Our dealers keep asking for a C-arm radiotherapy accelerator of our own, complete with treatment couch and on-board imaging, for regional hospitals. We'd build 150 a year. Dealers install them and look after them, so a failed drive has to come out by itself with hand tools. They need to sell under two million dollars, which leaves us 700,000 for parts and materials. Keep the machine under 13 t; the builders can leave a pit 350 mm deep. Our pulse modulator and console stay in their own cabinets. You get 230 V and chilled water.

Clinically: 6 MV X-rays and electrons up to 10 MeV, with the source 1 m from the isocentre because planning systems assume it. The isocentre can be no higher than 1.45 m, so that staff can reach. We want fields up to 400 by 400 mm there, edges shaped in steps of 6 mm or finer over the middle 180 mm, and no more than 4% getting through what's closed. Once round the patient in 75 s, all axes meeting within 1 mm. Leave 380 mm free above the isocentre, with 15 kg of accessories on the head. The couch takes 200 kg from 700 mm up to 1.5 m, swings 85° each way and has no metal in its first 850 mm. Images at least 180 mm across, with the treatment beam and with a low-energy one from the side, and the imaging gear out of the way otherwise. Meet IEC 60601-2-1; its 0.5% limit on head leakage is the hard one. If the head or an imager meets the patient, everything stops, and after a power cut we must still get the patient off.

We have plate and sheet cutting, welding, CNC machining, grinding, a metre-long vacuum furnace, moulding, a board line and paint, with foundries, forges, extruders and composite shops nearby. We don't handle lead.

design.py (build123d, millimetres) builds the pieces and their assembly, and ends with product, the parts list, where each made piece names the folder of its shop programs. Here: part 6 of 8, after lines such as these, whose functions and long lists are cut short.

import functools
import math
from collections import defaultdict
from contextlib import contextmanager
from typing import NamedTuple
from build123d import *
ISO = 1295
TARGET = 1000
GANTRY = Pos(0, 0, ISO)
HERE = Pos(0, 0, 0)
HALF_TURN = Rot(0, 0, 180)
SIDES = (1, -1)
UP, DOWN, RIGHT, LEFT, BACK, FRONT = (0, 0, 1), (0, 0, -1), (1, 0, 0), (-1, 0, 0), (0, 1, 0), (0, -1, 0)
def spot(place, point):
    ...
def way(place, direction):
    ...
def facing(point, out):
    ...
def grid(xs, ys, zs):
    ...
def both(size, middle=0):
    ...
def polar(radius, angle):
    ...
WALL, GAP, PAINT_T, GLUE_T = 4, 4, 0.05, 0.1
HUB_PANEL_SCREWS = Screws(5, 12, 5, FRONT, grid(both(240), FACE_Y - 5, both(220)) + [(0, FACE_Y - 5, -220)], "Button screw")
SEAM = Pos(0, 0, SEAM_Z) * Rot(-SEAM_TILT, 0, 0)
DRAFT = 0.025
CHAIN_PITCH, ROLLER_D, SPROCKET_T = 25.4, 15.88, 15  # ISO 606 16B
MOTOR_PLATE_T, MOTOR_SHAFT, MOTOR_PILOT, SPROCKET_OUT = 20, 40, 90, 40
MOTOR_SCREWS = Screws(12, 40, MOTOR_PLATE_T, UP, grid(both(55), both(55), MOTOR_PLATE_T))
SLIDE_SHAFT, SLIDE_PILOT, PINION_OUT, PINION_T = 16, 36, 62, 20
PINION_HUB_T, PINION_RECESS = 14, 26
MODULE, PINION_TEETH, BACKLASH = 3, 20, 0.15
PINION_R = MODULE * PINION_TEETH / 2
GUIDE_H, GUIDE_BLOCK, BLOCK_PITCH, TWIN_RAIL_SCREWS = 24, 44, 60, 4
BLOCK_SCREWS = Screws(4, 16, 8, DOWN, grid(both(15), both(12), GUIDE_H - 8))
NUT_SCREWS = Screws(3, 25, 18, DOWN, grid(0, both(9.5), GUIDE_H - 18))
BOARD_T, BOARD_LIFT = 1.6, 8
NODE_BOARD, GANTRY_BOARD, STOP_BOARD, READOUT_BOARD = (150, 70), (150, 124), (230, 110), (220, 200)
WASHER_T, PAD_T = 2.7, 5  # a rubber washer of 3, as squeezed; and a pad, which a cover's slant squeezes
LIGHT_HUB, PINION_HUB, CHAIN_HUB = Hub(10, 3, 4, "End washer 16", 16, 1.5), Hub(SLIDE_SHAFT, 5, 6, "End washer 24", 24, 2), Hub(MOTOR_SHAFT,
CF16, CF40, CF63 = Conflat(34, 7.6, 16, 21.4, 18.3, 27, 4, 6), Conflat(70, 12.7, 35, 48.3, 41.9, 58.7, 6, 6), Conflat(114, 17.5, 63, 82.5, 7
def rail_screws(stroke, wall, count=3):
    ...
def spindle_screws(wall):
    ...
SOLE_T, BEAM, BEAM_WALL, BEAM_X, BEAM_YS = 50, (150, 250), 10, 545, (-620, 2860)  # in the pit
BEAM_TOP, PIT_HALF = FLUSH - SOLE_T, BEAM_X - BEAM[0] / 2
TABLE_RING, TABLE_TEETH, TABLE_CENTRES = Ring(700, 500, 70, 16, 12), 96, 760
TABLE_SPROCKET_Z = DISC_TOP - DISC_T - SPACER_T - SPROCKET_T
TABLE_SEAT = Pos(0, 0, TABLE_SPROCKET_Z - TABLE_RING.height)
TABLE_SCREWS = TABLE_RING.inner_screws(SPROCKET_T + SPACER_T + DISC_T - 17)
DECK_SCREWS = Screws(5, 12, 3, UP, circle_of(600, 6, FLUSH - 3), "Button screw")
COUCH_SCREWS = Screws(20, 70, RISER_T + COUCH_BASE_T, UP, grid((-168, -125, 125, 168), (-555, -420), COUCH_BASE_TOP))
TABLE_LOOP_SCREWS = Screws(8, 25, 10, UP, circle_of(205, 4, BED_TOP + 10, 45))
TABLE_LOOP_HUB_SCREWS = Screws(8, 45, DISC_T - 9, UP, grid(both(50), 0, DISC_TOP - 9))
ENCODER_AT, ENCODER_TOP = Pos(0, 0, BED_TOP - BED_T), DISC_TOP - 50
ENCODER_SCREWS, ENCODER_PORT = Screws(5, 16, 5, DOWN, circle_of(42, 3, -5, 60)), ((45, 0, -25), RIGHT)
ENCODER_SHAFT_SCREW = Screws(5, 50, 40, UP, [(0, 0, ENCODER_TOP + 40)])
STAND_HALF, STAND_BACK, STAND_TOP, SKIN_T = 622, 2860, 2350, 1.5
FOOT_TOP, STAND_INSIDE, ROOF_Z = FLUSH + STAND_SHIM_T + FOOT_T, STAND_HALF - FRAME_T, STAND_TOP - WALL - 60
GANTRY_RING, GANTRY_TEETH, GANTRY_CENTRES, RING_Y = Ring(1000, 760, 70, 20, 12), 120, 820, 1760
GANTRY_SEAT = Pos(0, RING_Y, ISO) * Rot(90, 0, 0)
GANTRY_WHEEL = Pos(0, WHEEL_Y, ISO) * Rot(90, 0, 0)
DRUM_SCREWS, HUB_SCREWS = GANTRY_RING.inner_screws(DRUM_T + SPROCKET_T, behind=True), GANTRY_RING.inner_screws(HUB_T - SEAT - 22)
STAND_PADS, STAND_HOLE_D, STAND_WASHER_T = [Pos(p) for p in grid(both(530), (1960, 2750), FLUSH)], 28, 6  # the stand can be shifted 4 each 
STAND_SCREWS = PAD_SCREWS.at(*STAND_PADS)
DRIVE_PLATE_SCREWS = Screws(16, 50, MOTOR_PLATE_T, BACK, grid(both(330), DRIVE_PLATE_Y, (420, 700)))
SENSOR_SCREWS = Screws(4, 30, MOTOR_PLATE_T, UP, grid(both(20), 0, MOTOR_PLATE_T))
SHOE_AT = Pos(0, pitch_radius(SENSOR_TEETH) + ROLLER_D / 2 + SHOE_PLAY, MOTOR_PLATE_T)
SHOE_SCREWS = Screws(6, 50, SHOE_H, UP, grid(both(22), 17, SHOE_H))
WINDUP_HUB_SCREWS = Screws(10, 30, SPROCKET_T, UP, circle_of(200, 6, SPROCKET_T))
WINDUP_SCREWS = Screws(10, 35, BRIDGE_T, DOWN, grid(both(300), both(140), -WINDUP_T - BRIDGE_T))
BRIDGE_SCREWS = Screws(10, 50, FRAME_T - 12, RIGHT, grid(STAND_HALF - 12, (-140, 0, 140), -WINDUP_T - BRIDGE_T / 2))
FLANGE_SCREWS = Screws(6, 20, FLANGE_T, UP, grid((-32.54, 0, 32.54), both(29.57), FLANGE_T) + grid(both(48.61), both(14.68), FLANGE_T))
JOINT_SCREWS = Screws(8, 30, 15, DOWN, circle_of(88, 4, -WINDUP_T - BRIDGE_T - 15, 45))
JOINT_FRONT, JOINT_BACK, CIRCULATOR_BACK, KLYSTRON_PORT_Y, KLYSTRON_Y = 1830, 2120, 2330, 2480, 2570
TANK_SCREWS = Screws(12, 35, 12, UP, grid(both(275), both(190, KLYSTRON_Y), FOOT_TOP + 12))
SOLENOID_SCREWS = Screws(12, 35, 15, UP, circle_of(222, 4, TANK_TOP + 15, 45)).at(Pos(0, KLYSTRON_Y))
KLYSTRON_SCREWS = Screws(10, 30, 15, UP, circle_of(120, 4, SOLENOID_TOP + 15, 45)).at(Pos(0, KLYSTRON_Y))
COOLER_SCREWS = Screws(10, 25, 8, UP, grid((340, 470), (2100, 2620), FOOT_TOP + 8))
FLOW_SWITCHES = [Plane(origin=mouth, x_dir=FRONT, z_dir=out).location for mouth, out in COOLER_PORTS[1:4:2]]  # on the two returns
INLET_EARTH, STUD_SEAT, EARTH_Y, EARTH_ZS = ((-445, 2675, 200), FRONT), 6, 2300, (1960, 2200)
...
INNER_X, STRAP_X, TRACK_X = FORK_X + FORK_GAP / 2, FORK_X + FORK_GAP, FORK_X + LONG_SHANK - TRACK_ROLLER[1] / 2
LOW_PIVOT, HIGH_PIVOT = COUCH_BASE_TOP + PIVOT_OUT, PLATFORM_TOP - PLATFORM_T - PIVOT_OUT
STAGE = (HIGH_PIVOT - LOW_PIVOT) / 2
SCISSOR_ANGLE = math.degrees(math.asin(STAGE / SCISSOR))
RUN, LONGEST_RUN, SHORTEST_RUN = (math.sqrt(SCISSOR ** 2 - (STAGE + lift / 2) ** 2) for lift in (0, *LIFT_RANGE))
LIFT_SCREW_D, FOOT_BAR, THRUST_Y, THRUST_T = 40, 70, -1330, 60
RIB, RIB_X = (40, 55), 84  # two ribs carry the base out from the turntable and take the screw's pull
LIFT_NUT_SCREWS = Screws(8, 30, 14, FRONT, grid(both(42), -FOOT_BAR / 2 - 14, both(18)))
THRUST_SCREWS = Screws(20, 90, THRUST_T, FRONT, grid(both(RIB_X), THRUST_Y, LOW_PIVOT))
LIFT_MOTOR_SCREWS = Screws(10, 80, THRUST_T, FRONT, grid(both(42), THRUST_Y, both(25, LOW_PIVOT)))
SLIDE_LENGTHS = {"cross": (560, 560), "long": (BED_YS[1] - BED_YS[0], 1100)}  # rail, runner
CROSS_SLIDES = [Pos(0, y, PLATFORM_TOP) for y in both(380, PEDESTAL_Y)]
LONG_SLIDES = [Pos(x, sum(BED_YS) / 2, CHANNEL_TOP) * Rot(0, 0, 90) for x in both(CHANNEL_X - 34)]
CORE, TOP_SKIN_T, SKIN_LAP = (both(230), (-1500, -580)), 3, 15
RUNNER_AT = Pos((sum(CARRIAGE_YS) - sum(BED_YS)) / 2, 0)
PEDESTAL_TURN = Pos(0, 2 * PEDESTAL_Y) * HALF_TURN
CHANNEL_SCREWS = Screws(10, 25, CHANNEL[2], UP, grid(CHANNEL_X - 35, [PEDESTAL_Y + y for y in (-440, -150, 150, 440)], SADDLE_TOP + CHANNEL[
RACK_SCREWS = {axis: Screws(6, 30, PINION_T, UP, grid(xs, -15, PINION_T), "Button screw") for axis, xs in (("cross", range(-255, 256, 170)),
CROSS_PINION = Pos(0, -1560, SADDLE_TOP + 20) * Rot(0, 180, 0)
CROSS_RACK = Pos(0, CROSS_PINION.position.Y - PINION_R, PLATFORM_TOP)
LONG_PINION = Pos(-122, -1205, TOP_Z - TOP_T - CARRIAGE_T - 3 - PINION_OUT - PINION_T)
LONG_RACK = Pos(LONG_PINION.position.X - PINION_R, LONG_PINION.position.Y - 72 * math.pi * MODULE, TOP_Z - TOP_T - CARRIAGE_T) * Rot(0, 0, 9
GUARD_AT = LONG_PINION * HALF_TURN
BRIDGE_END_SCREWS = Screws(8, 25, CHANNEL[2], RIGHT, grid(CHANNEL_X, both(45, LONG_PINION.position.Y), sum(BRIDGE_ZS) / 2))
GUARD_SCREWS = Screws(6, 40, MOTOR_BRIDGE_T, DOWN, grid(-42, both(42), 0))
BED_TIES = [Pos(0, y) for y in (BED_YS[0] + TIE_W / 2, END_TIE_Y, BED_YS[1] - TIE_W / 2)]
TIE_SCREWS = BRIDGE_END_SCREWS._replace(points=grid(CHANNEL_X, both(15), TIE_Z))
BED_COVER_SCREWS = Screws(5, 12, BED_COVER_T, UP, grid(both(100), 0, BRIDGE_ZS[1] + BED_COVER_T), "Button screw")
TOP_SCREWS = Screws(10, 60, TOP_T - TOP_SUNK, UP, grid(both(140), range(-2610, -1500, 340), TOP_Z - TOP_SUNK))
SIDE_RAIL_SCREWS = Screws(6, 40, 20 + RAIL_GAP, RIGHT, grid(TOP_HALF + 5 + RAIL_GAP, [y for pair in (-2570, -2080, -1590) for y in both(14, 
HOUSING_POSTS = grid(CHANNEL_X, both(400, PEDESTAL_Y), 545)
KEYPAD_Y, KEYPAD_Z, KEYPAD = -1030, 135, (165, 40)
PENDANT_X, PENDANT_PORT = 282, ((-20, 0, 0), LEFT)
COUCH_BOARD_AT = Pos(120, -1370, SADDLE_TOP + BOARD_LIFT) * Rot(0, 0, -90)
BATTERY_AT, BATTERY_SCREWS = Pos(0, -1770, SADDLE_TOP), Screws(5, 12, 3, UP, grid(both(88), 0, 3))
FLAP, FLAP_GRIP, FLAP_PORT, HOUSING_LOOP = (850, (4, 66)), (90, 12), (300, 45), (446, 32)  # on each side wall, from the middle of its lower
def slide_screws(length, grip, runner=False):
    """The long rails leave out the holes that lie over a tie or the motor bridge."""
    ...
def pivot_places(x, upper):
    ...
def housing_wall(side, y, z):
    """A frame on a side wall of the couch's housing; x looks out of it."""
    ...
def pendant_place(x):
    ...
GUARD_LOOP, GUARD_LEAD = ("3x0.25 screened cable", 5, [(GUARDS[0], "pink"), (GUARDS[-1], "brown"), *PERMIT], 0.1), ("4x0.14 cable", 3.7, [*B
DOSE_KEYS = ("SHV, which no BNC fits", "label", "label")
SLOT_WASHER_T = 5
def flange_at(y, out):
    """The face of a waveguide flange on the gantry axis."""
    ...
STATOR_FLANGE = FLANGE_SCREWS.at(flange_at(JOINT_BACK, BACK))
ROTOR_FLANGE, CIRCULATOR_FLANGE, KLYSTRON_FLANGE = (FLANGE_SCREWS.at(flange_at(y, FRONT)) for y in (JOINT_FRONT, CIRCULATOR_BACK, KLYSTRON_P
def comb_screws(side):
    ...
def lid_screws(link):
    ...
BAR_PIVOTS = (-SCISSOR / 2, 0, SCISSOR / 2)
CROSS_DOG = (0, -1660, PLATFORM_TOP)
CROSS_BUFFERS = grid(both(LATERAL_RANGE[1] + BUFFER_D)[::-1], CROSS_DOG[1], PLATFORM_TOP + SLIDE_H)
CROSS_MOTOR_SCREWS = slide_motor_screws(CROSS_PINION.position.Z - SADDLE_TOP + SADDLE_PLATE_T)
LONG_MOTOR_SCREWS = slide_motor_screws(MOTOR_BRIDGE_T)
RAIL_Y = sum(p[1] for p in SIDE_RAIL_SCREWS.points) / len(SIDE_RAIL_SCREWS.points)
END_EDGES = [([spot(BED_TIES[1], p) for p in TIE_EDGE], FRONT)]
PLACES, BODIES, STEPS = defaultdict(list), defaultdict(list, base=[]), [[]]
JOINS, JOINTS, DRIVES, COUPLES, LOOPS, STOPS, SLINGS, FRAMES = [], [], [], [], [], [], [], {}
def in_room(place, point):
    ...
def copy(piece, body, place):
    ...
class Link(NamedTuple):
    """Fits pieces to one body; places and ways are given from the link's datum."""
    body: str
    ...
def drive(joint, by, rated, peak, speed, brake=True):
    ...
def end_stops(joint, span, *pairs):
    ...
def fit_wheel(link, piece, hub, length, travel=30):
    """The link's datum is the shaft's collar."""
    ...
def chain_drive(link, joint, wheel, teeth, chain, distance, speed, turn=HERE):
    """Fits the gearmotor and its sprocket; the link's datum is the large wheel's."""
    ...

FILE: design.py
# ---------------------------------------------------------------- assembly: base, turntable, stand

def fit_base():
    base, table = Link("base"), Link("turntable")
    beams = base.several("Base beam", [Pos(side * BEAM_X, 0, BEAM_TOP - BEAM[1] / 2) for side in SIDES], UP, 400)
    for piece in ("Bed plate", "Pit motor plate", "Sole plate", "Turntable rim"):
        base.put(piece, UP, 300, weld=beams)
    base.unit("Turntable outer ring", "Turntable inner ring", "turntable", UP, 200, TABLE_SEAT)
    base.fasten(TABLE_RING.outer_screws().at(TABLE_SEAT))
    base.unit("Turntable loop case", "Turntable loop hub", "turntable", UP, 250)
    base.fasten(TABLE_LOOP_SCREWS)
    base.unit("Turntable encoder", "Encoder shaft", "turntable", DOWN, 125, ENCODER_AT)
    base.fasten(ENCODER_SCREWS.at(ENCODER_AT))
    table.fasten(ENCODER_SHAFT_SCREW)
    base.joint("turntable", "hinge", spot(TABLE_SEAT, (0, 0, 35)), UP, both(95))
    wheel = table.put("Turntable sprocket", at=Pos(0, 0, TABLE_SPROCKET_Z))
    pit = base.moved(Pos(0, 0, TABLE_SPROCKET_Z) * HALF_TURN)
    pit.several("Slot washer", [Pos(x, y - TABLE_CENTRES, z - SPROCKET_OUT - SLOT_WASHER_T) for x, y, z in MOTOR_SCREWS.points], UP, 20)
    chain_drive(pit, "turntable", wheel, TABLE_TEETH, "Turntable chain-1", TABLE_CENTRES, 3, HALF_TURN)
    pit.put("Turntable chain", "opened")
    table.put("Turntable spacer", at=Pos(0, 0, TABLE_SPROCKET_Z + SPROCKET_T))
    wire_turntable()
    table.put("Turntable disc")
    table.fasten(TABLE_SCREWS.at(TABLE_SEAT), TABLE_LOOP_HUB_SCREWS)
    table.put("Turntable deck")
    table.fasten(DECK_SCREWS)
    table.put("Couch riser")


def fit_stand():
    base, gantry = Link("base"), Link("gantry")
    base.several("Stand shim", [at * Rot(0, 0, 180 * (at.position.X < 0)) for at in STAND_PADS], UP, 50)
    with base.group("stand frame", UP, 300):
        foot = base.put("Stand foot")
        front = base.put("Stand front", weld=foot)
        for x, y, z in DRIVE_PLATE_SCREWS.points[::2]:
            base.put("Drive block", BACK, 100, Pos(x, 0), weld=front)
        frames = [base.put("Stand frame", come, 100, at, weld=[foot, front]) for come, at in ((RIGHT, HERE), (LEFT, DOOR_TURN))]
        base.put("Stand shelf", UP, 600, weld=frames)
    base.several("Stand washer", [Pos(x, y, FOOT_TOP) for x, y, z in STAND_SCREWS.points], UP, 20)
    base.fasten(STAND_SCREWS)
    wheel = base.moved(GANTRY_WHEEL)
    base.unit("Gantry outer ring", "Gantry inner ring", "gantry", FRONT, 100, GANTRY_SEAT)
    base.fasten(GANTRY_RING.outer_screws().at(GANTRY_SEAT))
    base.joint("gantry", "hinge", (0, RING_Y - 35, ISO), BACK, both(185))
    gantry.put("Gantry drum", BACK, 150, GANTRY_SEAT)
    sprocket = gantry.put("Gantry sprocket", BACK, 60, GANTRY_WHEEL, via=[(0, 0, 1500)])
    gantry.fasten(DRUM_SCREWS.at(GANTRY_SEAT))
    with base.group("gantry drive", BACK, 1050):
        base.put("Drive plate")
        chain_drive(wheel, "gantry", sprocket, GANTRY_TEETH, "Gantry chain-1", GANTRY_CENTRES, 6)
        for k, at in enumerate(sensor_places(), 1):
            on, shaft = wheel.moved(at), f"potentiometer {k}"
            on.unit("Potentiometer", "Potentiometer shaft", shaft, DOWN, 80)
            on.fasten(SENSOR_SCREWS)
            small = fit_wheel(on.moved(Pos(0, 0, SPROCKET_OUT), shaft), "Sensor sprocket", LIGHT_HUB, SPROCKET_T)
            on.put("Chain shoe", at=SHOE_AT)
            on.fasten_on_washers(SHOE_SCREWS.at(SHOE_AT))
            on.joint(shaft, "hinge", (0, 0, 0), UP)
            COUPLES.append({"follows": shaft, "drive": "gantry", "between": [small, sprocket], "belt": "Gantry chain-1"})
    base.fasten(DRIVE_PLATE_SCREWS)
    wheel.put("Gantry chain", "opened")
    with base.group("windup", BACK, 1100):
        wheel.put("Stand bridge")
        wheel.unit("Windup case", "Windup hub", "gantry", UP, 100)
        base.unit("Rotary joint case", "Rotary joint rotor", "gantry", BACK, 300)
        wheel.fasten(WINDUP_SCREWS, JOINT_SCREWS)
        base.put("Circulator", BACK)
        base.fasten_flange(STATOR_FLANGE, (0, 0, 150))
        base.put("Flexible waveguide", BACK)
        base.fasten_flange(CIRCULATOR_FLANGE, (0, 0, 150))
    wheel.fasten(BRIDGE_SCREWS, BRIDGE_SCREWS.at(HALF_TURN))
    gantry.fasten(WINDUP_HUB_SCREWS.at(GANTRY_WHEEL))
    with base.group("cooler", BACK, 800):
        base.put("Cooler")
        base.several("Flow switch", FLOW_SWITCHES, UP, 20)
    base.fasten(COOLER_SCREWS, via=[(0, 0, 760), (0, 800, 0)])
    with base.group("klystron", BACK, 600):
        base.put("Oil tank")
        base.put("Klystron solenoid")
        base.put("Klystron", UP, 750)
        base.fasten(SOLENOID_SCREWS, KLYSTRON_SCREWS)
    base.fasten(TANK_SCREWS)
    base.fasten_flange(KLYSTRON_FLANGE, (0, 0, 350), (0, 600, 0))
    base.put("Inlet box", BACK, 300)
    base.fasten(INLET_SCREWS, via=[(0, 0, 330), (0, 300, 0)])
    for piece, at in CASES.items():
        base.put(piece, UP, 600, at)
    base.fasten(CASE_SCREWS.at(*CASES.values()))
    base.board("Stop board", STOP_BOARD, STOP_BOARD_AT)
    wire_stand()
    base.put("Stand roof")
    base.fasten(ROOF_SCREWS)


def fit_posts(link, points, out, length, travel=20):
    link.several(f"Post {length}", [facing(p, out) for p in points], out, travel)


def close_stand():
    base = Link("base")
    with base.group("stand back", BACK, 100):
        back = base.put("Stand back", BACK)
        studs = [base.put("Earth stud", FRONT, 20, facing((500, STAND_BACK, EARTH_ZS[0]), FRONT), weld=back)]
    base.fasten(BACK_SCREWS)
    for side, door in zip(SIDES, (base, base.moved(Pos(0, 0, sum(DOOR_ZS)) * Rot(0, 180, 0)))):
        with door.group(f"stand door {1 + (side < 0)}", RIGHT, 100):
            skin = door.put("Stand door", RIGHT)
            studs.append(base.put("Earth stud", (-side, 0, 0), 20, facing((side * STAND_HALF, EARTH_Y, EARTH_ZS[0]), (-side, 0, 0)), weld=skin))
        door.fasten(DOOR_SCREWS)
    earth_panels(studs)
    fit_posts(base, CAP_POSTS, UP, 60)
    base.put("Stand cap")
    base.fasten_on_washers(post_screws(CAP_POSTS, UP, 60))


# ---------------------------------------------------------------- assembly: gantry

def fit_cells(link, numbers):
    """Stacks a section for the vacuum furnace. Each cell brings half a side cavity on each of its flats."""
    special = {0: "Exit cell", FRONT_CELLS: "Coupler cell", FRONT_CELLS + REAR_CELLS: "Buncher cell"}
    cells, half = [], []
    for k in numbers:
        cells.append(link.put(special.get(k, "Main cell"), BACK, 20, cell_at(k), braze=cells[-1:]))
        if k > 0:
            link.put("Side cell", way(cell_at(k), RIGHT), 30, cell_at(k), braze=cells[-1:] + half)
        if k < FRONT_CELLS + REAR_CELLS:
            half = [link.put("Side cell", BACK, 30, cell_at(k + 1) * Rot(180, 0, 0), braze=cells[-1:])]
    return cells


def fit_beam_line():
    gantry = Link("gantry", GANTRY)
    with gantry.group("field mirror", DOWN, 200):
        frame = gantry.put("Mirror frame", at=MIRROR_AT)
        gantry.moved(MIRROR_AT).put("Mirror film", glue=frame)
        gantry.several("Mirror post", map(mirror_post_at, MIRROR_FEET), UP, 50)
        gantry.fasten(MIRROR_SCREWS.at(MIRROR_AT))
    gantry.put("Field lamp", DOWN, 150)
    gantry.fasten(MIRROR_POST_SCREWS, LAMP_SCREWS)
    gantry.put("Dose chamber", UP, 300)
    gantry.fasten(CHAMBER_SCREWS)
    h = Harness("Dose", gantry)
    for port, keyed in zip(CHAMBER_PORTS, DOSE_KEYS):
        h.plug("Dose chamber-1", port, "BNC", keyed=keyed)
    on, carousel = gantry.moved(CAROUSEL_AT), gantry.moved(CAROUSEL_AT * Pos(0, 0, CAROUSEL_Z), "carousel")
    motor = on.unit("Carousel motor", "Carousel shaft", "carousel", DOWN, 120)
    on.fasten(CAROUSEL_SCREWS)
    fit_wheel(carousel, "Carousel", LIGHT_HUB, CAROUSEL_T, 300)
    for piece, at in zip(("Flattening filter", "Scattering foil", "Scattering foil"), FILTER_PLACES):
        carousel.put(piece, UP, 300, at)
    carousel.fasten(FILTER_SCREWS.at(*FILTER_PLACES))
    on.joint("carousel", "hinge", (0, 0, 0), UP)
    drive("carousel", motor, 2, 4, 30)
    gantry.put("Carousel shield", UP, 300)
    gantry.put("Primary shield", UP, 300)
    gantry.sleeves("Long sleeve", SHIELD_SCREWS, SHIELD_PLATE_T)
    gantry.put("Shield plate", UP, 300)
    gantry.put("Primary collimator", UP, 300)
    slide = gantry.unit("Target drive", "Target drive rod", "target", UP, 200)
    gantry.fasten(SHIELD_SCREWS, CONE_SCREWS, TARGET_DRIVE_SCREWS)
    target = gantry.moved(HERE, "target")
    with target.group("target block", UP, 200):
        spot_block = target.put("Target")
        for mouth in TARGET_WAYS:
            target.moved(mouth).put("Hose nipple", UP, 12, solder=spot_block)
    target.fasten(TARGET_SCREWS)
    gantry.joint("target", "slide", (0, 170, TARGET - 11), BACK, (0, TARGET_STROKE))
    drive("target", slide, 100, 200, 20)
    for k, name in enumerate(("Guide water", "Target water"), 1):
        Harness(name, gantry).plug(f"Hose nipple-{k}", NIPPLE_PORT, "fitting")
    gantry.put("Lower rear shield", UP, 300)
    with gantry.group("accelerator", UP, 300):
        with gantry.group("front cells", UP, 100):
            front = fit_cells(gantry, range(FRONT_CELLS))
            stub = gantry.put("Drift collar", FRONT, 20, facing(cell_at(0).position, FRONT), braze=front[0])
        with gantry.group("rear cells", BACK, 50):
            coupler, *rear = fit_cells(gantry, range(FRONT_CELLS, FRONT_CELLS + 1 + REAR_CELLS))
            gun = gantry.moved(cell_at(FRONT_CELLS + 1 + REAR_CELLS) * HALF_TURN)
            gun.put("Gun flange", UP, 40, GUN_SEAL, braze=gun.put("Anode", UP, 40, braze=rear[-1]))
            neck = gantry.put("Window neck", DOWN, 20, WINDOW_NECK, braze=coupler)
            gantry.put("Pump nipple", LEFT, 20, PUMP_SEAL, braze=coupler)
        # The guide is longer than the furnace: its two sections are joined by electron beam, in vacuum and without flux
        JOINS.extend([[coupler, front[-1], "weld"], [f"Side cell-{2 * FRONT_CELLS}", f"Side cell-{2 * FRONT_CELLS - 1}", "weld"]])
        for side in SIDES:
            hairpin = gantry.put("Cooling tube", (side, 0, 0), 13, Pos(0, 0, GUIDE_Z) * Rot(0, 180 * (side < 0), 0), via=[(0, 1400, 0)], solder=[*front, coupler, *rear])
            for z, mouth in zip(both(COOLING_Z, GUIDE_Z), ((side, 0, 0), UP)):
                gantry.put("Hose elbow", FRONT, 20, Plane(origin=(side * COOLING_X, COOLING_YS[0], z), x_dir=mouth, z_dir=FRONT).location, solder=hairpin)
        tube = gantry.put("Drift tube", FRONT, 30, weld=stub)
        collar = gantry.put("Drift collar", FRONT, 40, MAGNET * facing((CHAMBER_REACH, -BEND_R, 0), RIGHT), weld=tube)
        halves = [gantry.moved(MAGNET), gantry.moved(MAGNET * MAGNET_FLIP)]
        first = halves[0].put("Vacuum chamber half", weld=collar)
        second = halves[1].put("Vacuum chamber half", weld=[collar, first])
        gantry.put("Beam window", DOWN, 20, MAGNET * facing((BEND_R, -CHAMBER_REACH, 0), FRONT), weld=[first, second])
        gantry.put("Microwave window", DOWN, at=WINDOW_FOOT, weld=neck)
        gun.put("Gun gasket", at=GUN_SEAL)
        gun.put("Electron gun")
        gun.fasten(CF63.screws().at(GUN_SEAL))
        gantry.put("Pump gasket", LEFT, at=PUMP_SEAL)
        with gantry.group("ion pump", LEFT, 100):
            gantry.put("Ion pump")
            gantry.put("Valve gasket", FRONT, at=VALVE_SEAL)
            gantry.put("Roughing valve", FRONT, at=VALVE_SEAL)
            gantry.moved(VALVE_SEAL).fasten_round_neck(CF16.screws())
        gantry.moved(PUMP_SEAL).fasten_round_neck(CF40.screws())
        for y in SADDLE_YS:
            gantry.put("Guide saddle", DOWN, at=Pos(0, y))
            gantry.put("Guide strap", at=Pos(0, y))
            gantry.fasten(STRAP_SCREWS.at(Pos(0, y)))
    gantry.fasten(*[SADDLE_SCREWS.at(Pos(0, y)) for y in SADDLE_YS])
    gantry.put("Focus coil", BACK, 450)
    gantry.fasten(FOCUS_SCREWS)
    for side, half in zip(SIDES, halves):
        with half.group(f"magnet half {1 + (side < 0)}", UP, 30, via=[way(half.datum.inverse(), (0, 0, 300))]):
            yoke = half.put("Magnet yoke")
            coil = half.put("Magnet coil", DOWN, 110, glue=yoke)
            if side > 0:
                half.put("Gap shield", DOWN, glue=coil)
            half.put("Short dowel", DOWN, 30, Pos(*YOKE_DOWELS[side < 0], -12), press=yoke)
    for side, half in zip(SIDES, halves):
        half.fasten(YOKE_TIE_SCREW, via=[(0, 0, 20), way(half.datum.inverse(), (0, 0, 300))])
        for k in range(2):
            with gantry.group(f"side shield {k + 2 - side}", (side, 0, 0), 4, via=[(0, 0, 300)]):
                slab = gantry.moved(Pos(side * (YOKE_T + k * SLAB_T) - SLAB_T * (side < 0), 0))
                slab.put("Side shield")
                slab.sleeves("Short sleeve", SLAB_SCREWS, OUTSIDE - SLAB_T)
        gantry.put("Shield shim", UP, 300, Pos(side * (INSIDE - SHIM_T / 2), 0))
    gantry.put("Nose shield", UP, 300)
    gantry.fasten(SLAB_SCREWS, mirrored(SLAB_SCREWS))
    gantry.put("Upper rear shield", UP, 300)
    gantry.fasten_on_washers(NOSE_SCREWS, REAR_SHIELD_SCREWS)
    with gantry.group("waveguide", DOWN, 30, via=[(0, -450, 0), (0, 0, -250), (0, -1200, 0)]):
        guide = gantry.put("Waveguide")
        gantry.put("Waveguide flange", UP, 20, WINDOW_FOOT, solder=guide)  # both flanges are brazed by torch
        gantry.put("Waveguide flange", BACK, 20, GANTRY.inverse() * flange_at(JOINT_FRONT, FRONT), solder=guide)
    gantry.fasten_flange(FLANGE_SCREWS.at(WINDOW_FOOT), (0, 0, -300), (0, -400, 0))


def fit_gantry():
    gantry = Link("gantry", GANTRY)
    with gantry.group("gantry", FRONT, 300):
        with gantry.group("gantry frame", UP, 100):
            hub = gantry.put("Hub plate")
            sides = [gantry.put(piece, FRONT, weld=hub) for piece in ("Right side plate", "Left side plate")]
            gantry.put("Head plate", FRONT, 800, weld=sides)
            gantry.put("Guide deck", UP, 300, weld=sides)
            gantry.put("Recess plate", FRONT, 700, weld=sides)
            for flank, side in zip((gantry, gantry.moved(FLANK_TURN)), sides):
                ribs = [flank.put("Flank rib", RIGHT, at=Pos(0, 0, z), weld=side) for z in (-320, -40, 190)]
                flank.put("Flank plate", RIGHT, weld=ribs)
        for k in range(2):
            gantry.put("Counterweight", BACK, 400, Pos(0, RECESS_BACK + BACK_T + k * WEIGHT_T))
        gantry.fasten(WEIGHT_SCREWS)
        for flank in (gantry, gantry.moved(Pos(0, 2 * CHEEK_WEIGHT_Y) * HALF_TURN)):
            flank.put("Cheek weight", RIGHT)
            flank.sleeves("Long sleeve", CHEEK_WEIGHT_SCREWS)
            flank.fasten_on_washers(CHEEK_WEIGHT_SCREWS)
        fit_collimator_bearing(gantry)
        fit_beam_line()
    for screws in HUB_SCREWS.at(HUB_SEAT).singly():
        gantry.fasten(screws, via=[(0, -30, 0), (0, 0, 100), (0, -900, 0)] if screws.points[0][2] < -350 else ())
    Link("gantry").fasten_flange(ROTOR_FLANGE, (0, -900, 0))
    for piece, at in zip(("Gun driver", "Beam supply"), RACK_AT):
        gantry.moved(at).put(piece)
        gantry.fasten(CASE_SCREWS.at(at))
    gantry.board("Gantry board", GANTRY_BOARD, GANTRY_BOARD_AT)
    gantry.put("Readout plate", FRONT)
    gantry.fasten(READOUT_PLATE_SCREWS)
    gantry.board("Readout board", READOUT_BOARD, READOUT_AT)
    for piece, screws in (("Range bar", RANGE_BAR_SCREWS), ("Range lamp", RANGE_SCREWS), ("Laser guard", SCANNER_SCREWS)):
        gantry.put(piece, FRONT)
        gantry.fasten(screws)
    wire_gantry()
    with on_posts(gantry, "Throat"):
        gantry.put("Throat", FRONT, 200, SEAM, via=[(0, 0, -450), (0, -900, 0)])


@contextmanager
def on_posts(link, cover):
    """Stands a cover's posts on both side plates, and screws the cover to them between rubber pads."""
    posts = [(side, length, point) for side in SIDES for length, point in side_posts(cover, side)]
    pad = lambda side, point, out: link.put("Rubber pad", (side, 0, 0), 20, facing(point, (side, 0, 0)) * Pos(0, 0, out))
    for side, length, point in posts:
        fit_posts(link, [point], (side, 0, 0), length)
        pad(side, point, length)
    yield
    for side, length, point in posts:
        pad(side, point, length + PAD_T + WALL)
        link.fasten(post_screws([point], (side, 0, 0), length, PAD_T))


def close_head():
    gantry = Link("gantry", GANTRY)
    with on_posts(gantry, "Chin"):
        chin = gantry.put("Chin", FRONT, 900, SEAM)
    with on_posts(gantry, "Hood"):
        gantry.put("Hood", UP, 500, SEAM)
    gantry.put("Name plate", FRONT, glue=chin)
    gantry.put("Range lens", FRONT, glue="Throat-1")
    for side in SIDES:
        gantry.put("Throat trim", (side, 0, 0), at=Pos(side * TRIM_X, 0) * Rot(0, side * math.degrees(DRAFT), 0), glue="Throat-1")
    with on_posts(gantry, "Rear"):
        gantry.put("Right rear cover", RIGHT, 650)
        gantry.put("Left rear cover", LEFT, 650)


def close_gantry():
    gantry = Link("gantry", GANTRY)
    fit_posts(gantry, FACE_POSTS, FRONT, 60)
    face = gantry.put("Face cover", FRONT)
    gantry.fasten_on_washers(post_screws(FACE_POSTS, FRONT, 60))
    gantry.put("Hub panel", FRONT)
    gantry.fasten_on_washers(HUB_PANEL_SCREWS)
    gantry.put("Readout window", FRONT, glue=face)
    with on_posts(gantry, "Belly"), gantry.group("belly", FRONT, 600):
        belly = gantry.put("Belly")
        for piece in PULLS:
            for x in both(PULL_X):
                gantry.put(piece, FRONT, 30, Pos(x, 0), glue=belly)
        gantry.moved(SHELF).put("Shelf stiffener", DOWN)
        gantry.fasten_on_washers(SHELF_SCREWS.at(SHELF * Pos(0, 0, PAINT_T)))


# ---------------------------------------------------------------- assembly: collimator

def fit_pinion(link, joint, screws, wheel, ratio, turn):
    """Fits a gearmotor with its pinion; the link's datum is the motor's face."""
    shaft = joint + " motor"
    motor = link.unit("Pinion motor", "Pinion motor shaft", shaft, DOWN, 90, offset=Rot(0, 0, turn))
    link.fasten(screws)
    pinion = fit_wheel(link.moved(Pos(0, 0, PINION_OUT) * Rot(0, 0, turn), shaft), "Pinion", PINION_HUB, PINION_HUB_T)
    link.joint(shaft, "hinge", (0, 0, 0), UP)
    COUPLES.append({"follows": shaft, "drive": joint, "ratio": ratio, "between": [pinion, wheel]})
    return motor


def fit_collimator_bearing(gantry):
    gantry.unit("Head outer ring", "Head inner ring", "collimator", DOWN, 100, HEAD_SEAT)
    gantry.fasten(HEAD_RING.outer_screws().at(HEAD_SEAT))
    gantry.joint("collimator", "hinge", (0, 0, GEAR_TOP + 20), UP, both(180))
    motor = fit_pinion(gantry.moved(HEAD_MOTOR), "collimator", HEAD_MOTOR_SCREWS.at(HEAD_MOTOR.inverse()), "Collimator gear-1", GEAR_TEETH / PINION_TEETH, 180 / PINION_TEETH)
    drive("collimator", motor, 150, 300, 6)

def fit_collimator_deck(head):
    gantry = head.moved(HERE, "gantry")
    head.put("Collimator gear", DOWN)
    head.put("Collimator neck", DOWN)
    gantry.unit("Head reel case", "Head reel hub", "collimator", DOWN, 150)
    gantry.fasten(REEL_SCREWS)
    head.put("Collimator deck", DOWN)
    head.fasten(NECK_SCREWS, REEL_HUB_SCREWS, via=[(0, 0, -50), (0, -900, 0)])
    for point in NECK_DOWELS.points:
        head.put("Long dowel", DOWN, 100, Pos(point) * Pos(0, 0, 2), press=[f"{piece}-1" for piece in ("Collimator deck", "Collimator neck", "Collimator gear", "Head inner ring")])


def fit_guides(half, rider, rail, block_piece, x, z, travel):
    """Screws a guide to each side of the rider, whose first blocks stand that far along their rails. Gives the pairs that meet at the two stops."""
    for side in SIDES:
        wall, places = half.moved(on_wall(x, z, side)), [Pos(travel + more, 0) for more in (0, BLOCK_PITCH)]
        track, blocks = copy(rail, wall.body, wall.datum), [copy(block_piece, rider, wall.datum * at) for at in places]
        wall.step([track, *blocks], DOWN, 30)
        wall.moved(HERE, rider).fasten(BLOCK_SCREWS.at(*places))
    return [[track, name] for name in blocks]


def fit_spindle(link, rider, drive_at, nut_at, pieces=("Jaw drive", "Jaw nut")):
    pair = link.moved(drive_at).unit(*pieces, rider, DOWN, 30, offset=drive_at.inverse() * nut_at)
    link.moved(nut_at, rider).fasten(NUT_SCREWS)
    return pair


OPPOSITE = {"jaw Y1": "jaw Y2", "jaw Y2": "jaw Y1", "carriage A": "carriage B", "carriage B": "carriage A"}  # each crosses the beam's axis once the other has drawn back


def fit_upper_jaw(half, name):
    half.moved(Pos(0, 0, TARGET) * Rot(UPPER_AT, 0, 0) * Pos(0, 0, -TARGET), name).put("Upper jaw")
    for side in SIDES:
        wall, turn = half.moved(on_cross_wall(side, ARC_MIDDLE)), Rot(0, 0, side * (ARC_MIDDLE - ARC_BLOCK_AT - UPPER_AT))
        pair = wall.unit("Arc rail", "Arc block", name, DOWN, 30, offset=turn)
        wall.moved(turn, name).fasten(ARC_BLOCK_SCREWS)
    span = [round(end - UPPER_AT, 1) for end in UPPER_RANGE]
    half.joint(name, "hinge", (0, 0, TARGET), RIGHT, span, after={OPPOSITE[name]: span[1]})
    drive(name, fit_spindle(half, name, UPPER_DRIVE_AT, on_cross_wall(1, UPPER_NUT[1] + UPPER_AT) * UPPER_NUT_AT), 230, 340, 0.9)


def fit_lower_jaw(half, name):
    half.moved(Pos(LOWER_AT, 0), name).put("Lower jaw", DOWN)
    pairs = fit_guides(half, name, "Jaw rail", "Jaw block", LOWER_RAIL_X, LOWER_RAIL_Z, LOWER_AT - LOWER_RANGE[0])
    span = [end - LOWER_AT for end in LOWER_RANGE]
    half.joint(name, "slide", (LOWER_BLOCK_X + LOWER_AT, WALL_Y - 8, LOWER_RAIL_Z), RIGHT, span)
    end_stops(name, span, *pairs)
    drive(name, fit_spindle(half, name, LOWER_DRIVE_AT, on_wall(LOWER_NUT_X + LOWER_AT, LOWER_NUT_Z)), 700, 1000, 6)


def fit_leaf_bank(half, bank):
    name = f"carriage {bank}"
    box = half.moved(Pos(CARRIAGE_AT, 0, LEAF_Z), name)
    with half.group(f"leaf bank {bank}", DOWN, 100):
        box.put("Motor wall")
        for k, (kind, angle, row) in enumerate(leaves(), 1):
            joint, lane = f"leaf {bank}{k}", box.moved(fanned(angle))
            out = CARRIAGE_AT - round(math.sqrt(max((FIELD / 2) ** 2 - fanned(angle).position.Y ** 2, 0))) - 23  # the leaves frame a round field
            motor = box.unit("Leaf motor", "Leaf nut", joint, RIGHT, 100, Pos(spot(fanned(angle), (LEAF_L, 0, row))), Pos(-out, 0) * Rot(angle, 0, 0))
            blade = lane.moved(HERE, joint).put(f"{kind} leaf {row + LEAF_H // 2}", BACK, 20, Pos(-out, 0))
            span = (-out, LEAF_TRAVEL - out)
            lane.joint(joint, "slide", (LEAF_L - out - 8, 0, row), LEFT, span)
            end_stops(joint, span, [blade, latest("Motor wall")], [blade, f"Leaf guide-{len(PLACES['Leaf guide']) + 1}"])
            drive(joint, motor, 15, 30, 12.5)
        for x in COMB_XS[::-1]:
            box.put("Leaf guide", LEFT, 180, Pos(x, 0))
        box.put("Drive cheek", BACK)
        box.put("Idle cheek", FRONT)
        box.fasten(MOTOR_WALL_SCREWS, *map(comb_screws, SIDES))
        board = box.moved(LEAF_BOARD_AT)
        board.several("Leaf board spacer", [Pos(x, y, LEAF_CLAMP_ZS[0]) for x, y, z in LEAF_BOARD_SCREWS.points], UP, 20)
        board.put("Motor clamp", UP, 30)
        board.several("Board spacer", [Pos(x, y, -BOARD_LIFT) for x, y, z in LEAF_BOARD_SCREWS.points], UP, 20)
        with board.group(f"leaf board {bank}", UP, 30):
            backplane = board.put("Leaf board")
            JOINS.extend([socket_name, backplane, "solder"] for socket_name in board.several("Leaf socket", map(Pos, LEAF_MOTORS), DOWN, 10))
        board.fasten(LEAF_BOARD_SCREWS)
        pairs = fit_guides(half, name, "Carriage rail", "Carriage block", CARRIAGE_RAIL_X, LEAF_Z + CHEEK_BLOCK[1], CHEEK_BLOCK[0] + CARRIAGE_AT - CARRIAGE_RAIL_X)
        drive(name, fit_spindle(half, name, CARRIAGE_DRIVE_AT, on_wall(CHEEK_NUT[0] + CARRIAGE_AT, LEAF_Z + CHEEK_NUT[1])), 700, 1000, 6)
    span = (CARRIAGE_BACK - CARRIAGE_TRAVEL - CARRIAGE_AT, CARRIAGE_BACK - CARRIAGE_AT)
    half.joint(name, "slide", (CHEEK_BLOCK[0] + CARRIAGE_AT, WALL_Y - 8, LEAF_Z + CHEEK_BLOCK[1]), RIGHT, span, after={OPPOSITE[name]: span[1]})
    end_stops(name, span, *pairs)


def fit_collimator():
    head = Link("collimator", GANTRY)
    halves = {"A": head, "B": head.moved(HALF_TURN)}
    fit_collimator_deck(head)
    with head.group("jaw frame", DOWN, 300):
        for k, half in enumerate(halves.values(), 1):
            with half.group(f"upper jaw {k}", BACK, 300):
                fit_upper_jaw(half, f"jaw Y{k}")
        for half in halves.values():
            half.put("Cross wall", RIGHT)
            half.fasten(ARC_RAIL_SCREWS.at(*[on_cross_wall(1, angle) for angle in both(ARC_MIDDLE)]), spindle_screws(WALL_T).at(UPPER_DRIVE_AT))
        for k, (bank, half) in enumerate(halves.items(), 1):
            fit_lower_jaw(half, f"jaw X{k}")
            fit_leaf_bank(half, bank)
        for half in halves.values():
            half.put("Long wall", BACK)
            half.fasten(CROSS_SCREWS, spindle_screws(WALL_T).at(LOWER_DRIVE_AT, CARRIAGE_DRIVE_AT), *wall_rail_screws())
        head.board("Node board", NODE_BOARD, HEAD_BOARD_AT)
    for half in halves.values():
        for screws in WALL_SCREWS.singly():
            half.fasten(screws, via=[(screws.points[0][0], 0, 0)])


def close_collimator():
    head = Link("collimator", GANTRY)
    pads = lambda radius: [head.moved(Rot(0, 0, angle)).put("Rubber washer", RIGHT, 20, facing((radius, 0, BAND_Z), RIGHT)) for angle in BAND_ANGLES]
    pads(PLATE_R + 1.5)
    head.put("Collimator band", DOWN, 300)
    pads(PLATE_R + 7.7)
    head.fasten(*[band_screw(angle) for angle in BAND_ANGLES])
    bowl = head.put("Collimator bowl", DOWN, 200)
    head.put("Seam band", DOWN, 200, glue=bowl)
    with head.group("accessory mount", DOWN, 50):
        mount = head.put("Accessory mount")
        head.put("Crosshair window", glue=mount)
    head.fasten(MOUNT_SCREWS, via=[(0, 0, -100), (0, -1000, 0)])
    for half in (head, head.moved(HALF_TURN)):
        half.put("Collimator eye", RIGHT, glue=bowl)
        half.put("Tray rail", DOWN)
        half.fasten(TRAY_RAIL_SCREWS)
    head.several("Tray stop", TRAY_STOPS, DOWN, 50)
    head.put("Tray latch", RIGHT, at=LATCH_AT)
    head.fasten(TRAY_STOP_SCREWS.at(*TRAY_STOPS), LATCH_SCREWS.at(LATCH_AT))


# ---------------------------------------------------------------- assembly: imaging arms

def fit_actuator(link, size, driven):
    """Screws an actuator to a link's floor, with its output turned to suit the other link."""
    name, (x, y, z) = {HEAVY: "Heavy", LARGE: "Large", SMALL: "Small"}[size] + " actuator", way(link.datum.inverse() * driven.datum, RIGHT)
    pair = link.unit(name, name + " output", driven.body, UP, 230, offset=Rot(0, 0, math.degrees(math.atan2(y, x))))
    link.fasten(size.case_screws())
    return pair


def fit_edge_cover(link, piece, edges, come=FRONT, travel=320, via=(), foil=None):
    pads = lambda out_by: [link.several("Rubber washer", [facing(p, out) * Pos(0, 0, out_by) for p in points], out, 20) for points, out in edges]
    pads(0)
    if foil:
        with link.group(piece.lower(), come, travel):
            cover = link.put(piece)
            link.put(foil, BACK, 320, glue=cover)
    else:
        cover = link.put(piece, come, travel, via=via)
    pads(2 * WASHER_T + WALL - 3)
    link.fasten(*edge_screws(edges))
    return cover


def fit_touch_guard(link, arm, host, port):
    guard, h = link.put("Touch guard", UP, 30, glue=host), Harness(f"{arm.capitalize()} guard", link)
    h.lead(GUARD_LEAD, h.plug(host, port, "M8 4"), h.plug(guard, GUARD_PORT, "lead"))


def fit_panel(hand, arm):
    hand.put(f"{arm.capitalize()} wrist")
    name, hand = f"{arm} shift", hand.moved(Pos(HAND_AT[arm]))
    panel = hand.moved(HERE, name)
    hand.put("Hand plate", FRONT)
    hand.fasten(HAND_SCREWS)
    for x in PANEL_RAIL_XS:
        pair = panel.moved(on_tray(x, -PANEL_SHIFT)).unit("Panel rail", "Panel block", hand.body, DOWN, 30, offset=Pos(PANEL_SHIFT, 0))
        hand.fasten(BLOCK_SCREWS.at(on_tray(x, 0)))
    motor = fit_spindle(panel, hand.body, on_tray(PANEL_X, PANEL_DRIVE_Z), on_tray(PANEL_X, 0), ("Panel drive", "Panel nut"))
    panel.put("Panel tray", FRONT)
    panel.fasten(rail_screws(2 * PANEL_SHIFT, 12).at(*[on_tray(x, -PANEL_SHIFT) for x in PANEL_RAIL_XS]), spindle_screws(12).at(on_tray(PANEL_X, PANEL_DRIVE_Z)))
    panel.put("Flat panel", FRONT)
    panel.fasten(DETECTOR_SCREWS)
    fit_touch_guard(panel.moved(PANEL_GUARD_AT), arm, latest("Flat panel"), DETECTOR_PORTS[2])
    fit_edge_cover(panel, f"{arm.capitalize()} cover", TRAY_EDGES, foil="Panel foil")
    hand.joint(name, "slide", (PANEL_RAIL_XS[0], TRAY_YS[1] + 8, 0), UP, both(PANEL_SHIFT), after={joint: at for joint, at in UNFOLDED.items() if joint.startswith(arm)})
    end_stops(name, both(PANEL_SHIFT), pair)
    drive(name, motor, 500, 800, 20)


def fit_source(source):
    source.put("Source plate")
    source.put("Source back", FRONT)
    source.fasten(SOURCE_PLATE_SCREWS)
    source.put("Xray tube", FRONT)
    source.fasten(TUBE_SCREWS)
    fit_touch_guard(source.moved(SOURCE_GUARD_AT), "source", latest("Xray tube"), TUBE_PORTS[2])


def close_source(source):
    cover = fit_edge_cover(source, "Source cover", SOURCE_EDGES, foil="Source foil")
    source.put("Source window", RIGHT, at=Pos(SOURCE_XS[1], SOURCE_YS[1]) * Rot(0, 0, -math.degrees(math.atan(DRAFT))) * Pos(0, FOCUS[1] - SOURCE_YS[1]), glue=cover)
    source.put("Oil cooler", DOWN, 200)
    source.fasten(OIL_COOLER_SCREWS)


def arm_links(arm):
    """The bracket, the upper arm and forearm from the floors of their tubs, and the hand."""
    angles, shoulder = ARMS[arm][0], GANTRY * SHOULDERS[arm]
    elbow = Pos(polar(UPPER_ARM, angles[0]))
    return (Link("gantry", shoulder), Link(f"{arm} shoulder", shoulder * Pos(0, 0, LINK_Z) * Rot(0, 0, angles[0])),
            Link(f"{arm} elbow", shoulder * elbow * Pos(0, 0, SHELF_TOP_Z) * Rot(0, 0, angles[1]) * Rot(180, 0, 0)),
            Link(f"{arm} {'elbow' if arm == 'source' else 'wrist'}", shoulder * elbow * Pos(polar(FOREARM, angles[1])) * Rot(0, 0, angles[2])))


def fit_arm(arm):
    (bracket, upper, fore, hand), spans = arm_links(arm), ARMS[arm][1]
    elbow, wrist = upper.moved(Pos(UPPER_ARM, 0) * HALF_TURN), fore.moved(Pos(FOREARM, 0) * HALF_TURN)
    casting, size = "Upper arm" if arm == "detector" else f"{arm.capitalize()} upper arm", HEAVY if arm == "source" else LARGE
    near_end = elbow if size is HEAVY else upper
    with bracket.group(f"{arm} arm", RIGHT, 700):
        foot = bracket.put("Shoulder foot")
        shelf = bracket.put("Shoulder shelf", RIGHT, weld=foot)
        for y in both(66):
            bracket.put("Shoulder gusset", DOWN, at=Pos(0, y), weld=[foot, shelf])
        with upper.group(f"{arm} upper arm", UP, 50):
            body = near_end.put(casting)
            motors = [fit_actuator(upper, size, bracket), fit_actuator(elbow, LARGE, fore)]
        drive(upper.body, motors[0], *GEAR_LIMITS[size], 10)
        drive(fore.body, motors[1], *GEAR_LIMITS[LARGE], 10)
        bracket.fasten(SHOULDER_SCREWS)
        with fore.group(f"{arm} forearm", UP, 100):
            fore.put("Forearm")
            if arm != "source":
                drive(hand.body, fit_actuator(wrist, SMALL, hand), *GEAR_LIMITS[SMALL], 15)
        fore.fasten(ELBOW_SCREWS)
        bracket.joint(upper.body, "hinge", (0, 0, 20), UP, spans[0])
        elbow.joint(fore.body, "hinge", (0, 0, 35), UP, spans[1], **({"after": {upper.body: UNFOLDED[upper.body]}} if arm == "imager" else {}))
        if arm == "source":
            with hand.group("source", UP, 300):
                fit_source(hand)
            hand.fasten(SOURCE_SEAT_SCREWS)
        else:
            wrist.joint(hand.body, "hinge", (0, 0, 35), DOWN, spans[2], after={link.body: UNFOLDED[link.body] for link in (upper, fore)})
            with hand.group(f"{arm} hand", UP, 300):
                fit_panel(hand, arm)
            hand.fasten(WRIST_SCREWS, via=[(0, 0, 300)])
        wire_arm(arm, body, size, *[case for case, output in motors])
        if arm == "source":
            close_source(hand)
        for link, piece in ((near_end, casting), (fore, "Forearm")):
            link.put(f"{piece} lid", UP, 20)
            link.fasten(lid_screws(CASTINGS[piece]))
        if arm == "imager":
            upper.put("Elbow cap", UP, 20, glue=latest(f"{casting} lid"))
    last = Vector(FOOT_SCREWS.points[-1])
    for screws in FOOT_SCREWS.singly():
        bracket.fasten(screws, via=[tuple(last - Vector(screws.points[0]) + Vector(RIGHT)), (400, 0, 0)])
    wire_shoulder(arm, size, motors[0][0])


def close_arms():
    for arm in ("detector", "source"):
        for piece, at in zip(("Shoulder cap", "Shoulder cup"), CAP_ENDS):
            end = arm_links(arm)[0].moved(at)
            end.put("Cap angle", RIGHT, 30, via=[(0, 0, 100)])
            end.fasten(ANGLE_SCREWS)
            end.put(piece, UP, 4, via=[(25, 0, 0), (0, 0, 350)])
            end.fasten_on_washers(CAP_SCREWS.at(Pos(0, 0, PAINT_T)))


# ---------------------------------------------------------------- assembly: couch

def fit_bushes(link, host, ys=(0,)):
    """Presses a bush into each bore from both sides; the link's datum is the host's."""
    for x, y, z in grid(both(INNER_T / 2), ys, 0):
        out = (math.copysign(1, x), 0, 0)
        link.put("Pivot bush", out, 25, facing((x, y, z), out), press=host)


def fit_pivots(link, plate, x, upper):
    """Welds the tracks and the lugs of the fixed pivots to the base or the platform."""
    for at in pivot_places(TRACK_X, upper):
        link.moved(at).put("Scissor track", weld=plate)
    for lug in [link.moved(at).put("Pivot lug", weld=plate) for at in pivot_places(x, upper)]:
        fit_bushes(link.moved(FRAMES[lug]), lug)


def fit_scissors(table, lift):
    """Two stages: the forks of outer bar and strap run back and up from the fixed pivots, inner bars forward and up."""
    pin = lambda back, stage: (0, PIVOT_Y - back * RUN, LOW_PIVOT + stage * STAGE)
    on_pin = lambda link, point, x: [link.moved(facing((side * x, *point[1:]), (side, 0, 0))) for side in SIDES]
    lower_outer, lower_inner, upper_outer, upper_inner, foot = (Link(name) for name in ("lower outer bars", "lower inner bars", "upper outer bars", "upper inner bars", "lift foot"))
    bar_at = lambda stage, rise, side, x: Pos(pin(0.5, stage)) * Rot(rise * SCISSOR_ANGLE, 0, 0) * Pos(side * x, 0) * Rot(0, 180 * (side < 0), 0)

    def bolts(link, piece, point):
        for seat in on_pin(link, point, FORK_X):
            seat.put(piece, UP, 200)

    def spacers(link, piece, point, x, come):
        link.several(piece, [seat.datum for seat in on_pin(link, point, x)], come, 100)

    def track_rollers(link, point):
        for k, seat in enumerate(on_pin(link, point, FORK_X + LONG_SHANK - TRACK_ROLLER[1]), 1):
            with seat.group(f"{link.body} roller {k}", UP, 100):
                seat.put("Pivot bush", DOWN, 30, Rot(180, 0, 0), press=seat.put("Track roller"))
    with table.group("scissors", UP, 400):
        for outer, stage in ((lower_outer, 0.5), (upper_outer, 1.5)):
            with outer.group(outer.body, UP, 100):
                bars = outer.several("Outer scissor bar", [bar_at(stage, -1, side, FORK_X - BAR_T / 2) for side in SIDES], UP, 100)
                outer.put("Scissor tie", at=bar_at(stage, -1, 1, 0) * Pos(0, -240, 12), weld=bars)
        for side in SIDES:
            for inner, stage in ((lower_inner, 0.5), (upper_inner, 1.5)):
                bar = inner.moved(bar_at(stage, 1, side, INNER_X))
                with bar.group(f"{inner.body} {1 + (side < 0)}", RIGHT, 100):
                    fit_bushes(bar, bar.put("Inner scissor bar"), BAR_PIVOTS)
            for outer, stage in ((lower_outer, 0.5), (upper_outer, 1.5)):
                outer.moved(bar_at(stage, -1, side, STRAP_X + STRAP_T / 2)).put("Scissor strap", RIGHT)
        for link, point in ((lower_outer, pin(0.5, 0.5)), (lower_outer, pin(1, 1)), (upper_outer, pin(0, 1)), (upper_outer, pin(0.5, 1.5))):
            bolts(link, "Short shoulder bolt", point)
    bolts(lower_outer, "Short shoulder bolt", pin(0, 0))
    for x in (STRAP_X, STRAP_X + STRAP_T):
        spacers(foot, "Scissor spacer", pin(1, 0), x, FRONT)
    track_rollers(foot, pin(1, 0))
    bolts(foot, "Long shoulder bolt", pin(1, 0))
    wire_scissors()
    fit_posts(table, PLINTH_POSTS, UP, 100)
    fit_posts(table, TONGUE_POSTS, UP, 60, 120)
    table.put("Couch plinth", UP, 500)
    table.put("Couch tongue")
    table.fasten_on_washers(post_screws(PLINTH_POSTS, UP, 100), post_screws(TONGUE_POSTS, UP, 60))
    lift.put("Head bar", at=Pos(pin(0, 2)))
    with lift.group("platform", UP, 100):
        fit_pivots(lift, lift.put("Lift platform"), INNER_X + FORK_GAP + STRAP_T, True)
        fit_cross_slides(lift)
    spacers(lift, "Scissor spacer", pin(0, 2), STRAP_X, BACK)
    bolts(lift, "Long shoulder bolt", pin(0, 2))
    spacers(upper_outer, "Fork spacer", pin(1, 2), FORK_X, FRONT)
    spacers(upper_outer, "Scissor spacer", pin(1, 2), STRAP_X + STRAP_T, FRONT)
    track_rollers(upper_outer, pin(1, 2))
    bolts(upper_outer, "Roller bolt", pin(1, 2))
    table.joint(foot.body, "slide", pin(1, 0), BACK, (RUN - LONGEST_RUN, RUN - SHORTEST_RUN))
    table.joint("lift", "slide", pin(0, 2), UP, LIFT_RANGE)
    for parent, link, point in ((table, lower_outer, pin(0, 0)), (foot, lower_inner, pin(1, 0)), (lower_inner, upper_outer, pin(0, 1)), (lower_outer, upper_inner, pin(1, 1))):
        parent.joint(link.body, "hinge", point, RIGHT)
    for a, b, point in ((lower_outer, lower_inner, pin(0.5, 0.5)), (upper_outer, upper_inner, pin(0.5, 1.5)), (lift, upper_inner, pin(0, 2))):
        LOOPS.append({"between": [a.body, b.body], "at": in_room(HERE, point), "axis": RIGHT})
    LOOPS.append({"between": [lift.body, upper_outer.body], "at": in_room(HERE, pin(1, 2)), "axis": RIGHT, "type": "slot", "along": BACK})


def fit_cross_slides(lift):
    for at in CROSS_SLIDES:
        lift.unit("Cross rail", "Cross runner", "lateral", UP, 60, at)
    lift.put("Cross rack", at=CROSS_RACK)
    lift.fasten(slide_screws(SLIDE_LENGTHS["cross"][0], PLATFORM_T).at(*CROSS_SLIDES), RACK_SCREWS["cross"].at(CROSS_RACK))
    lift.put("Stop pin", UP, 20, Pos(CROSS_DOG))

def fit_couch():
    table, lift, saddle, top = (Link(name) for name in ("turntable", "lift", "lateral", "longitudinal"))
    with table.group("couch base", UP, 100):
        base = table.put("Couch base")
        for x in both(RIB_X):
            table.put("Couch rib", at=Pos(x, 0), weld=base)
        fit_pivots(table, base, INNER_X, False)
    table.fasten(COUCH_SCREWS, via=[(0, 0, 300)])
    foot = Link("lift foot", Pos(0, PIVOT_Y - RUN, LOW_PIVOT))
    with table.group("lift jack", UP, 200):
        table.put("Thrust block")
        motor = table.unit("Lift motor", "Lift screw", "lift screw", BACK, 550)
        table.fasten(LIFT_MOTOR_SCREWS)
        foot.put("Foot bar", FRONT, 150)
        nut = foot.put("Lift nut", FRONT, 150)
        foot.fasten(LIFT_NUT_SCREWS)
    table.fasten(THRUST_SCREWS)
    wire_lift()
    fit_scissors(table, lift)
    table.joint("lift screw", "hinge", (0, THRUST_Y + THRUST_T + 30, LOW_PIVOT), BACK)
    COUPLES.append({"follows": "lift screw", "drive": "lift foot", "ratio": -36, "between": [motor[1], nut], "unit": True})
    drive("lift", motor, 7000, 12000, 25)
    per_mm = math.degrees(1 / PINION_R)
    with saddle.group("saddle", UP, 100):
        saddle.put("Couch saddle")
        saddle.put("Motor spacer", at=CROSS_PINION)
        drive("lateral", fit_pinion(saddle.moved(CROSS_PINION), "lateral", CROSS_MOTOR_SCREWS, "Cross rack-1", per_mm, 180 / PINION_TEETH), 600, 1200, 40)
        buffers = saddle.several("Short stop pin", [facing(p, DOWN) for p in CROSS_BUFFERS], DOWN, 20)
        saddle.board("Couch board", NODE_BOARD, COUCH_BOARD_AT)
        saddle.put("Rescue battery", at=BATTERY_AT)
        saddle.fasten(BATTERY_SCREWS.at(BATTERY_AT))
        wire_battery()
    saddle.fasten(slide_screws(SLIDE_LENGTHS["cross"][1], SADDLE_PLATE_T, True).at(*CROSS_SLIDES))
    wire_platform()
    SLINGS.append([table.put("Bellows", "opened", glue=["Couch plinth-1", "Lift platform-1"]), "turntable", "lift"])  # closed and held by hook-and-loop tape
    lift.joint("lateral", "slide", spot(CROSS_SLIDES[0], (0, 0, 24)), RIGHT, LATERAL_RANGE)
    end_stops("lateral", LATERAL_RANGE, *[[buffer, "Stop pin-1"] for buffer in buffers])
    with saddle.group("long bed", UP, 200):
        saddle.put("Motor bridge")
        drive("longitudinal", fit_pinion(saddle.moved(LONG_PINION), "longitudinal", LONG_MOTOR_SCREWS, "Long rack-1", -per_mm, 180 / PINION_TEETH), 600, 1200, 80)
        saddle.put("Pinion guard", at=GUARD_AT)
        saddle.fasten(GUARD_SCREWS.at(GUARD_AT))
        saddle.several("Bed tie", BED_TIES, UP, 50)
        for side, piece, at in zip((-1, 1), ("Left couch channel", "Couch channel"), LONG_SLIDES):
            with saddle.group(piece.lower(), (side, 0, 0), 100):
                saddle.put(piece)
                slide = saddle.unit("Long rail", "Long runner", "longitudinal", UP, 60, at, RUNNER_AT)
                saddle.fasten(slide_screws(SLIDE_LENGTHS["long"][0], CHANNEL[2]).at(at))
                fit_posts(saddle if side > 0 else saddle.moved(PEDESTAL_TURN), HOUSING_POSTS, RIGHT, 60)
        for screws in (BRIDGE_END_SCREWS, TIE_SCREWS.at(*BED_TIES)):
            saddle.fasten(screws, mirrored(screws))
    for turn in (HERE, PEDESTAL_TURN):
        saddle.moved(turn).fasten(CHANNEL_SCREWS, via=[(-40, 0, 30), (0, -1000, 0)])
    edges = [([spot(turn, (x + 60, y, z)) for x, y, z in HOUSING_POSTS], way(turn, RIGHT)) for turn in (HERE, PEDESTAL_TURN)]
    housing = fit_edge_cover(saddle, "Couch housing", edges, UP)
    end = fit_edge_cover(saddle, "Housing end", END_EDGES, travel=40, via=[(0, 0, -200), (0, -300, 0)])
    for side in (-1, 1):
        saddle.moved(housing_wall(side, KEYPAD_Y, KEYPAD_Z)).put("Couch keypad", RIGHT, glue=housing)
        saddle.moved(housing_wall(side, PEDESTAL_Y + 10, KEYPAD_Z - KEYPAD[1] - 13)).put("Bumper strip", RIGHT, glue=housing)
        saddle.moved(pendant_place(side * PENDANT_X)).put("Pendant", RIGHT, glue=end)
        wall = saddle.moved(housing_wall(side, PEDESTAL_Y, 0))
        for piece, at in (("Housing flap", HERE), ("Flap grip", HERE), *(("Strap loop", Pos(0, y, HOUSING_LOOP[1])) for y in both(HOUSING_LOOP[0]))):
            wall.put(piece, RIGHT, at=at, glue=housing)
    wire_saddle()
    saddle.put("Bed cover")
    saddle.fasten(BED_COVER_SCREWS.at(*BED_TIES))
    with top.group("carriage", UP, 100):
        top.put("Couch carriage")
        top.put("Long rack", DOWN, at=LONG_RACK)
        top.fasten_on_washers(RACK_SCREWS["long"].at(LONG_RACK))
    top.fasten(slide_screws(SLIDE_LENGTHS["long"][1], CARRIAGE_T - 9, True).at(*[at * RUNNER_AT for at in LONG_SLIDES]))
    for side in (top, top.moved(Pos(0, 2 * RAIL_Y) * HALF_TURN)):
        side.put("Carriage apron", RIGHT)
        side.several("Rail spacer", [facing((TOP_HALF - 5, y, z), RIGHT) for x, y, z in SIDE_RAIL_SCREWS.points], RIGHT, 20)
        side.put("Accessory rail", RIGHT)
        side.fasten(SIDE_RAIL_SCREWS)
    with top.group("couch top", UP, 100):
        deck = top.put("Couch top")
        skin = top.put("Top skin", DOWN, at=Pos(0, 0, TOP_Z - TOP_T), glue=deck)
        core = top.put("Top core", glue=skin)
        face = top.put("Top skin", at=Pos(0, 0, TOP_Z - TOP_SKIN_T), glue=[deck, core])
        top.put("Rack keel", DOWN, glue=[skin, "Long rack-1"])
    top.fasten_on_washers(TOP_SCREWS)
    saddle.joint("longitudinal", "slide", spot(LONG_SLIDES[0], (0, 0, 24)), BACK, LONG_RANGE)
    end_stops("longitudinal", LONG_RANGE, slide)
    board = top.put("Positioning board", rests=[deck, face])
    top.put("Headrest", at=Pos(0, -570, TOP_Z + 20), rests=board)
    top.put("Index plate", at=Pos(0, -1990, TOP_Z), rests=deck)
    top.put("Leg cushion", at=Pos(0, -2240, TOP_Z), rests=deck)


# ---------------------------------------------------------------- assembly: wiring
# Rails
#   230 V from the inlet box, three circuits of 13 A: drive supply; cooler; contactor box. This switches the klystron driver and, through the wind-up, gun driver and X-ray monoblock.
#   Only the beam supply stays on, for the ion pump and the dose that it has counted.
#   The modulator has a cabinet of its own, and feeds the klystron's pulse, heater and solenoid through the floor duct.
#   48 V, 37 A from the drive supply: controller and loops by the contactor box's control outlet, and all drives and brakes through its contactors and the stop board's four relays.
# Stop loop, two channels through the inlet box's button, the room's buttons, the red switches of both couch keypads and the controller's watchdog.
#   Either channel drops both contactors, the four relays and the permit, which ends motion, high voltage and radiation without software.
#   The box doesn't close again unless both channels and both contactors have opened.
# Enable, two channels from the pendants' bars or the console's, to the safe torque-off of gantry, turntable and lift, and to the controller, which compares them.
# Guards: the touch guards of the three arms and the laser guard lie in series with the four relays' coils. A hold-to-run key at the inlet box's room socket bridges them, to back off.
# Permit: behind the guards, both flow switches and the room's door in series feed the modulator's contactor and the interlock inputs of klystron driver, gun driver and monoblock.
# Beam link: each dose integrator opens its own pair, which stops the gun driver and, through wind-up and inlet box, the klystron driver and the modulator.
#   The same cable brings the pulse trigger, and the preset dose by CAN. Low SF6 pressure stops the klystron driver too, and a hot bending coil its supply and the beam.
# Every motor has its drive, encoders, brake output and a fuse for its onward socket built in, and takes one cable of 48 V and CAN; the leaf motors take them from their board.
#   Input limits set in the drives: lift 9 A (full load at 25 mm/s takes 5), each arm 8 A (the source arm at full torque and speed takes 6).
#   stop board: gantry motor, turntable motor and its encoder, gantry board, lift motor and from there the couch board
#   gantry board: readout, range lamp, laser guard, three arms (shoulder, elbow, wrist, panel and shift in a chain), collimator motor, carousel and field lamp, target, node board
#   node board: four jaws, two carriages, two leaf boards with 60 motors each
#   couch board: lateral and longitudinal motors, two keypads, two pendants, rescue battery
#   controller: both gantry potentiometers; gun driver: gun, focus coil, one bending coil; beam supply: the other, ion pump, dose chamber
# Images: one screened pair from each panel along its arm to the gantry board, and through the wind-up to the console.
# Earth: the inlet box to the stand's frame, and from there to each door, the back and, through the wind-up, the gantry's frame.
# Water: the cooler feeds solenoid, klystron and circulator in series, and through the wind-up one hairpin of the guide, both bending coils, the other hairpin and the target.

HARNESSES = {}
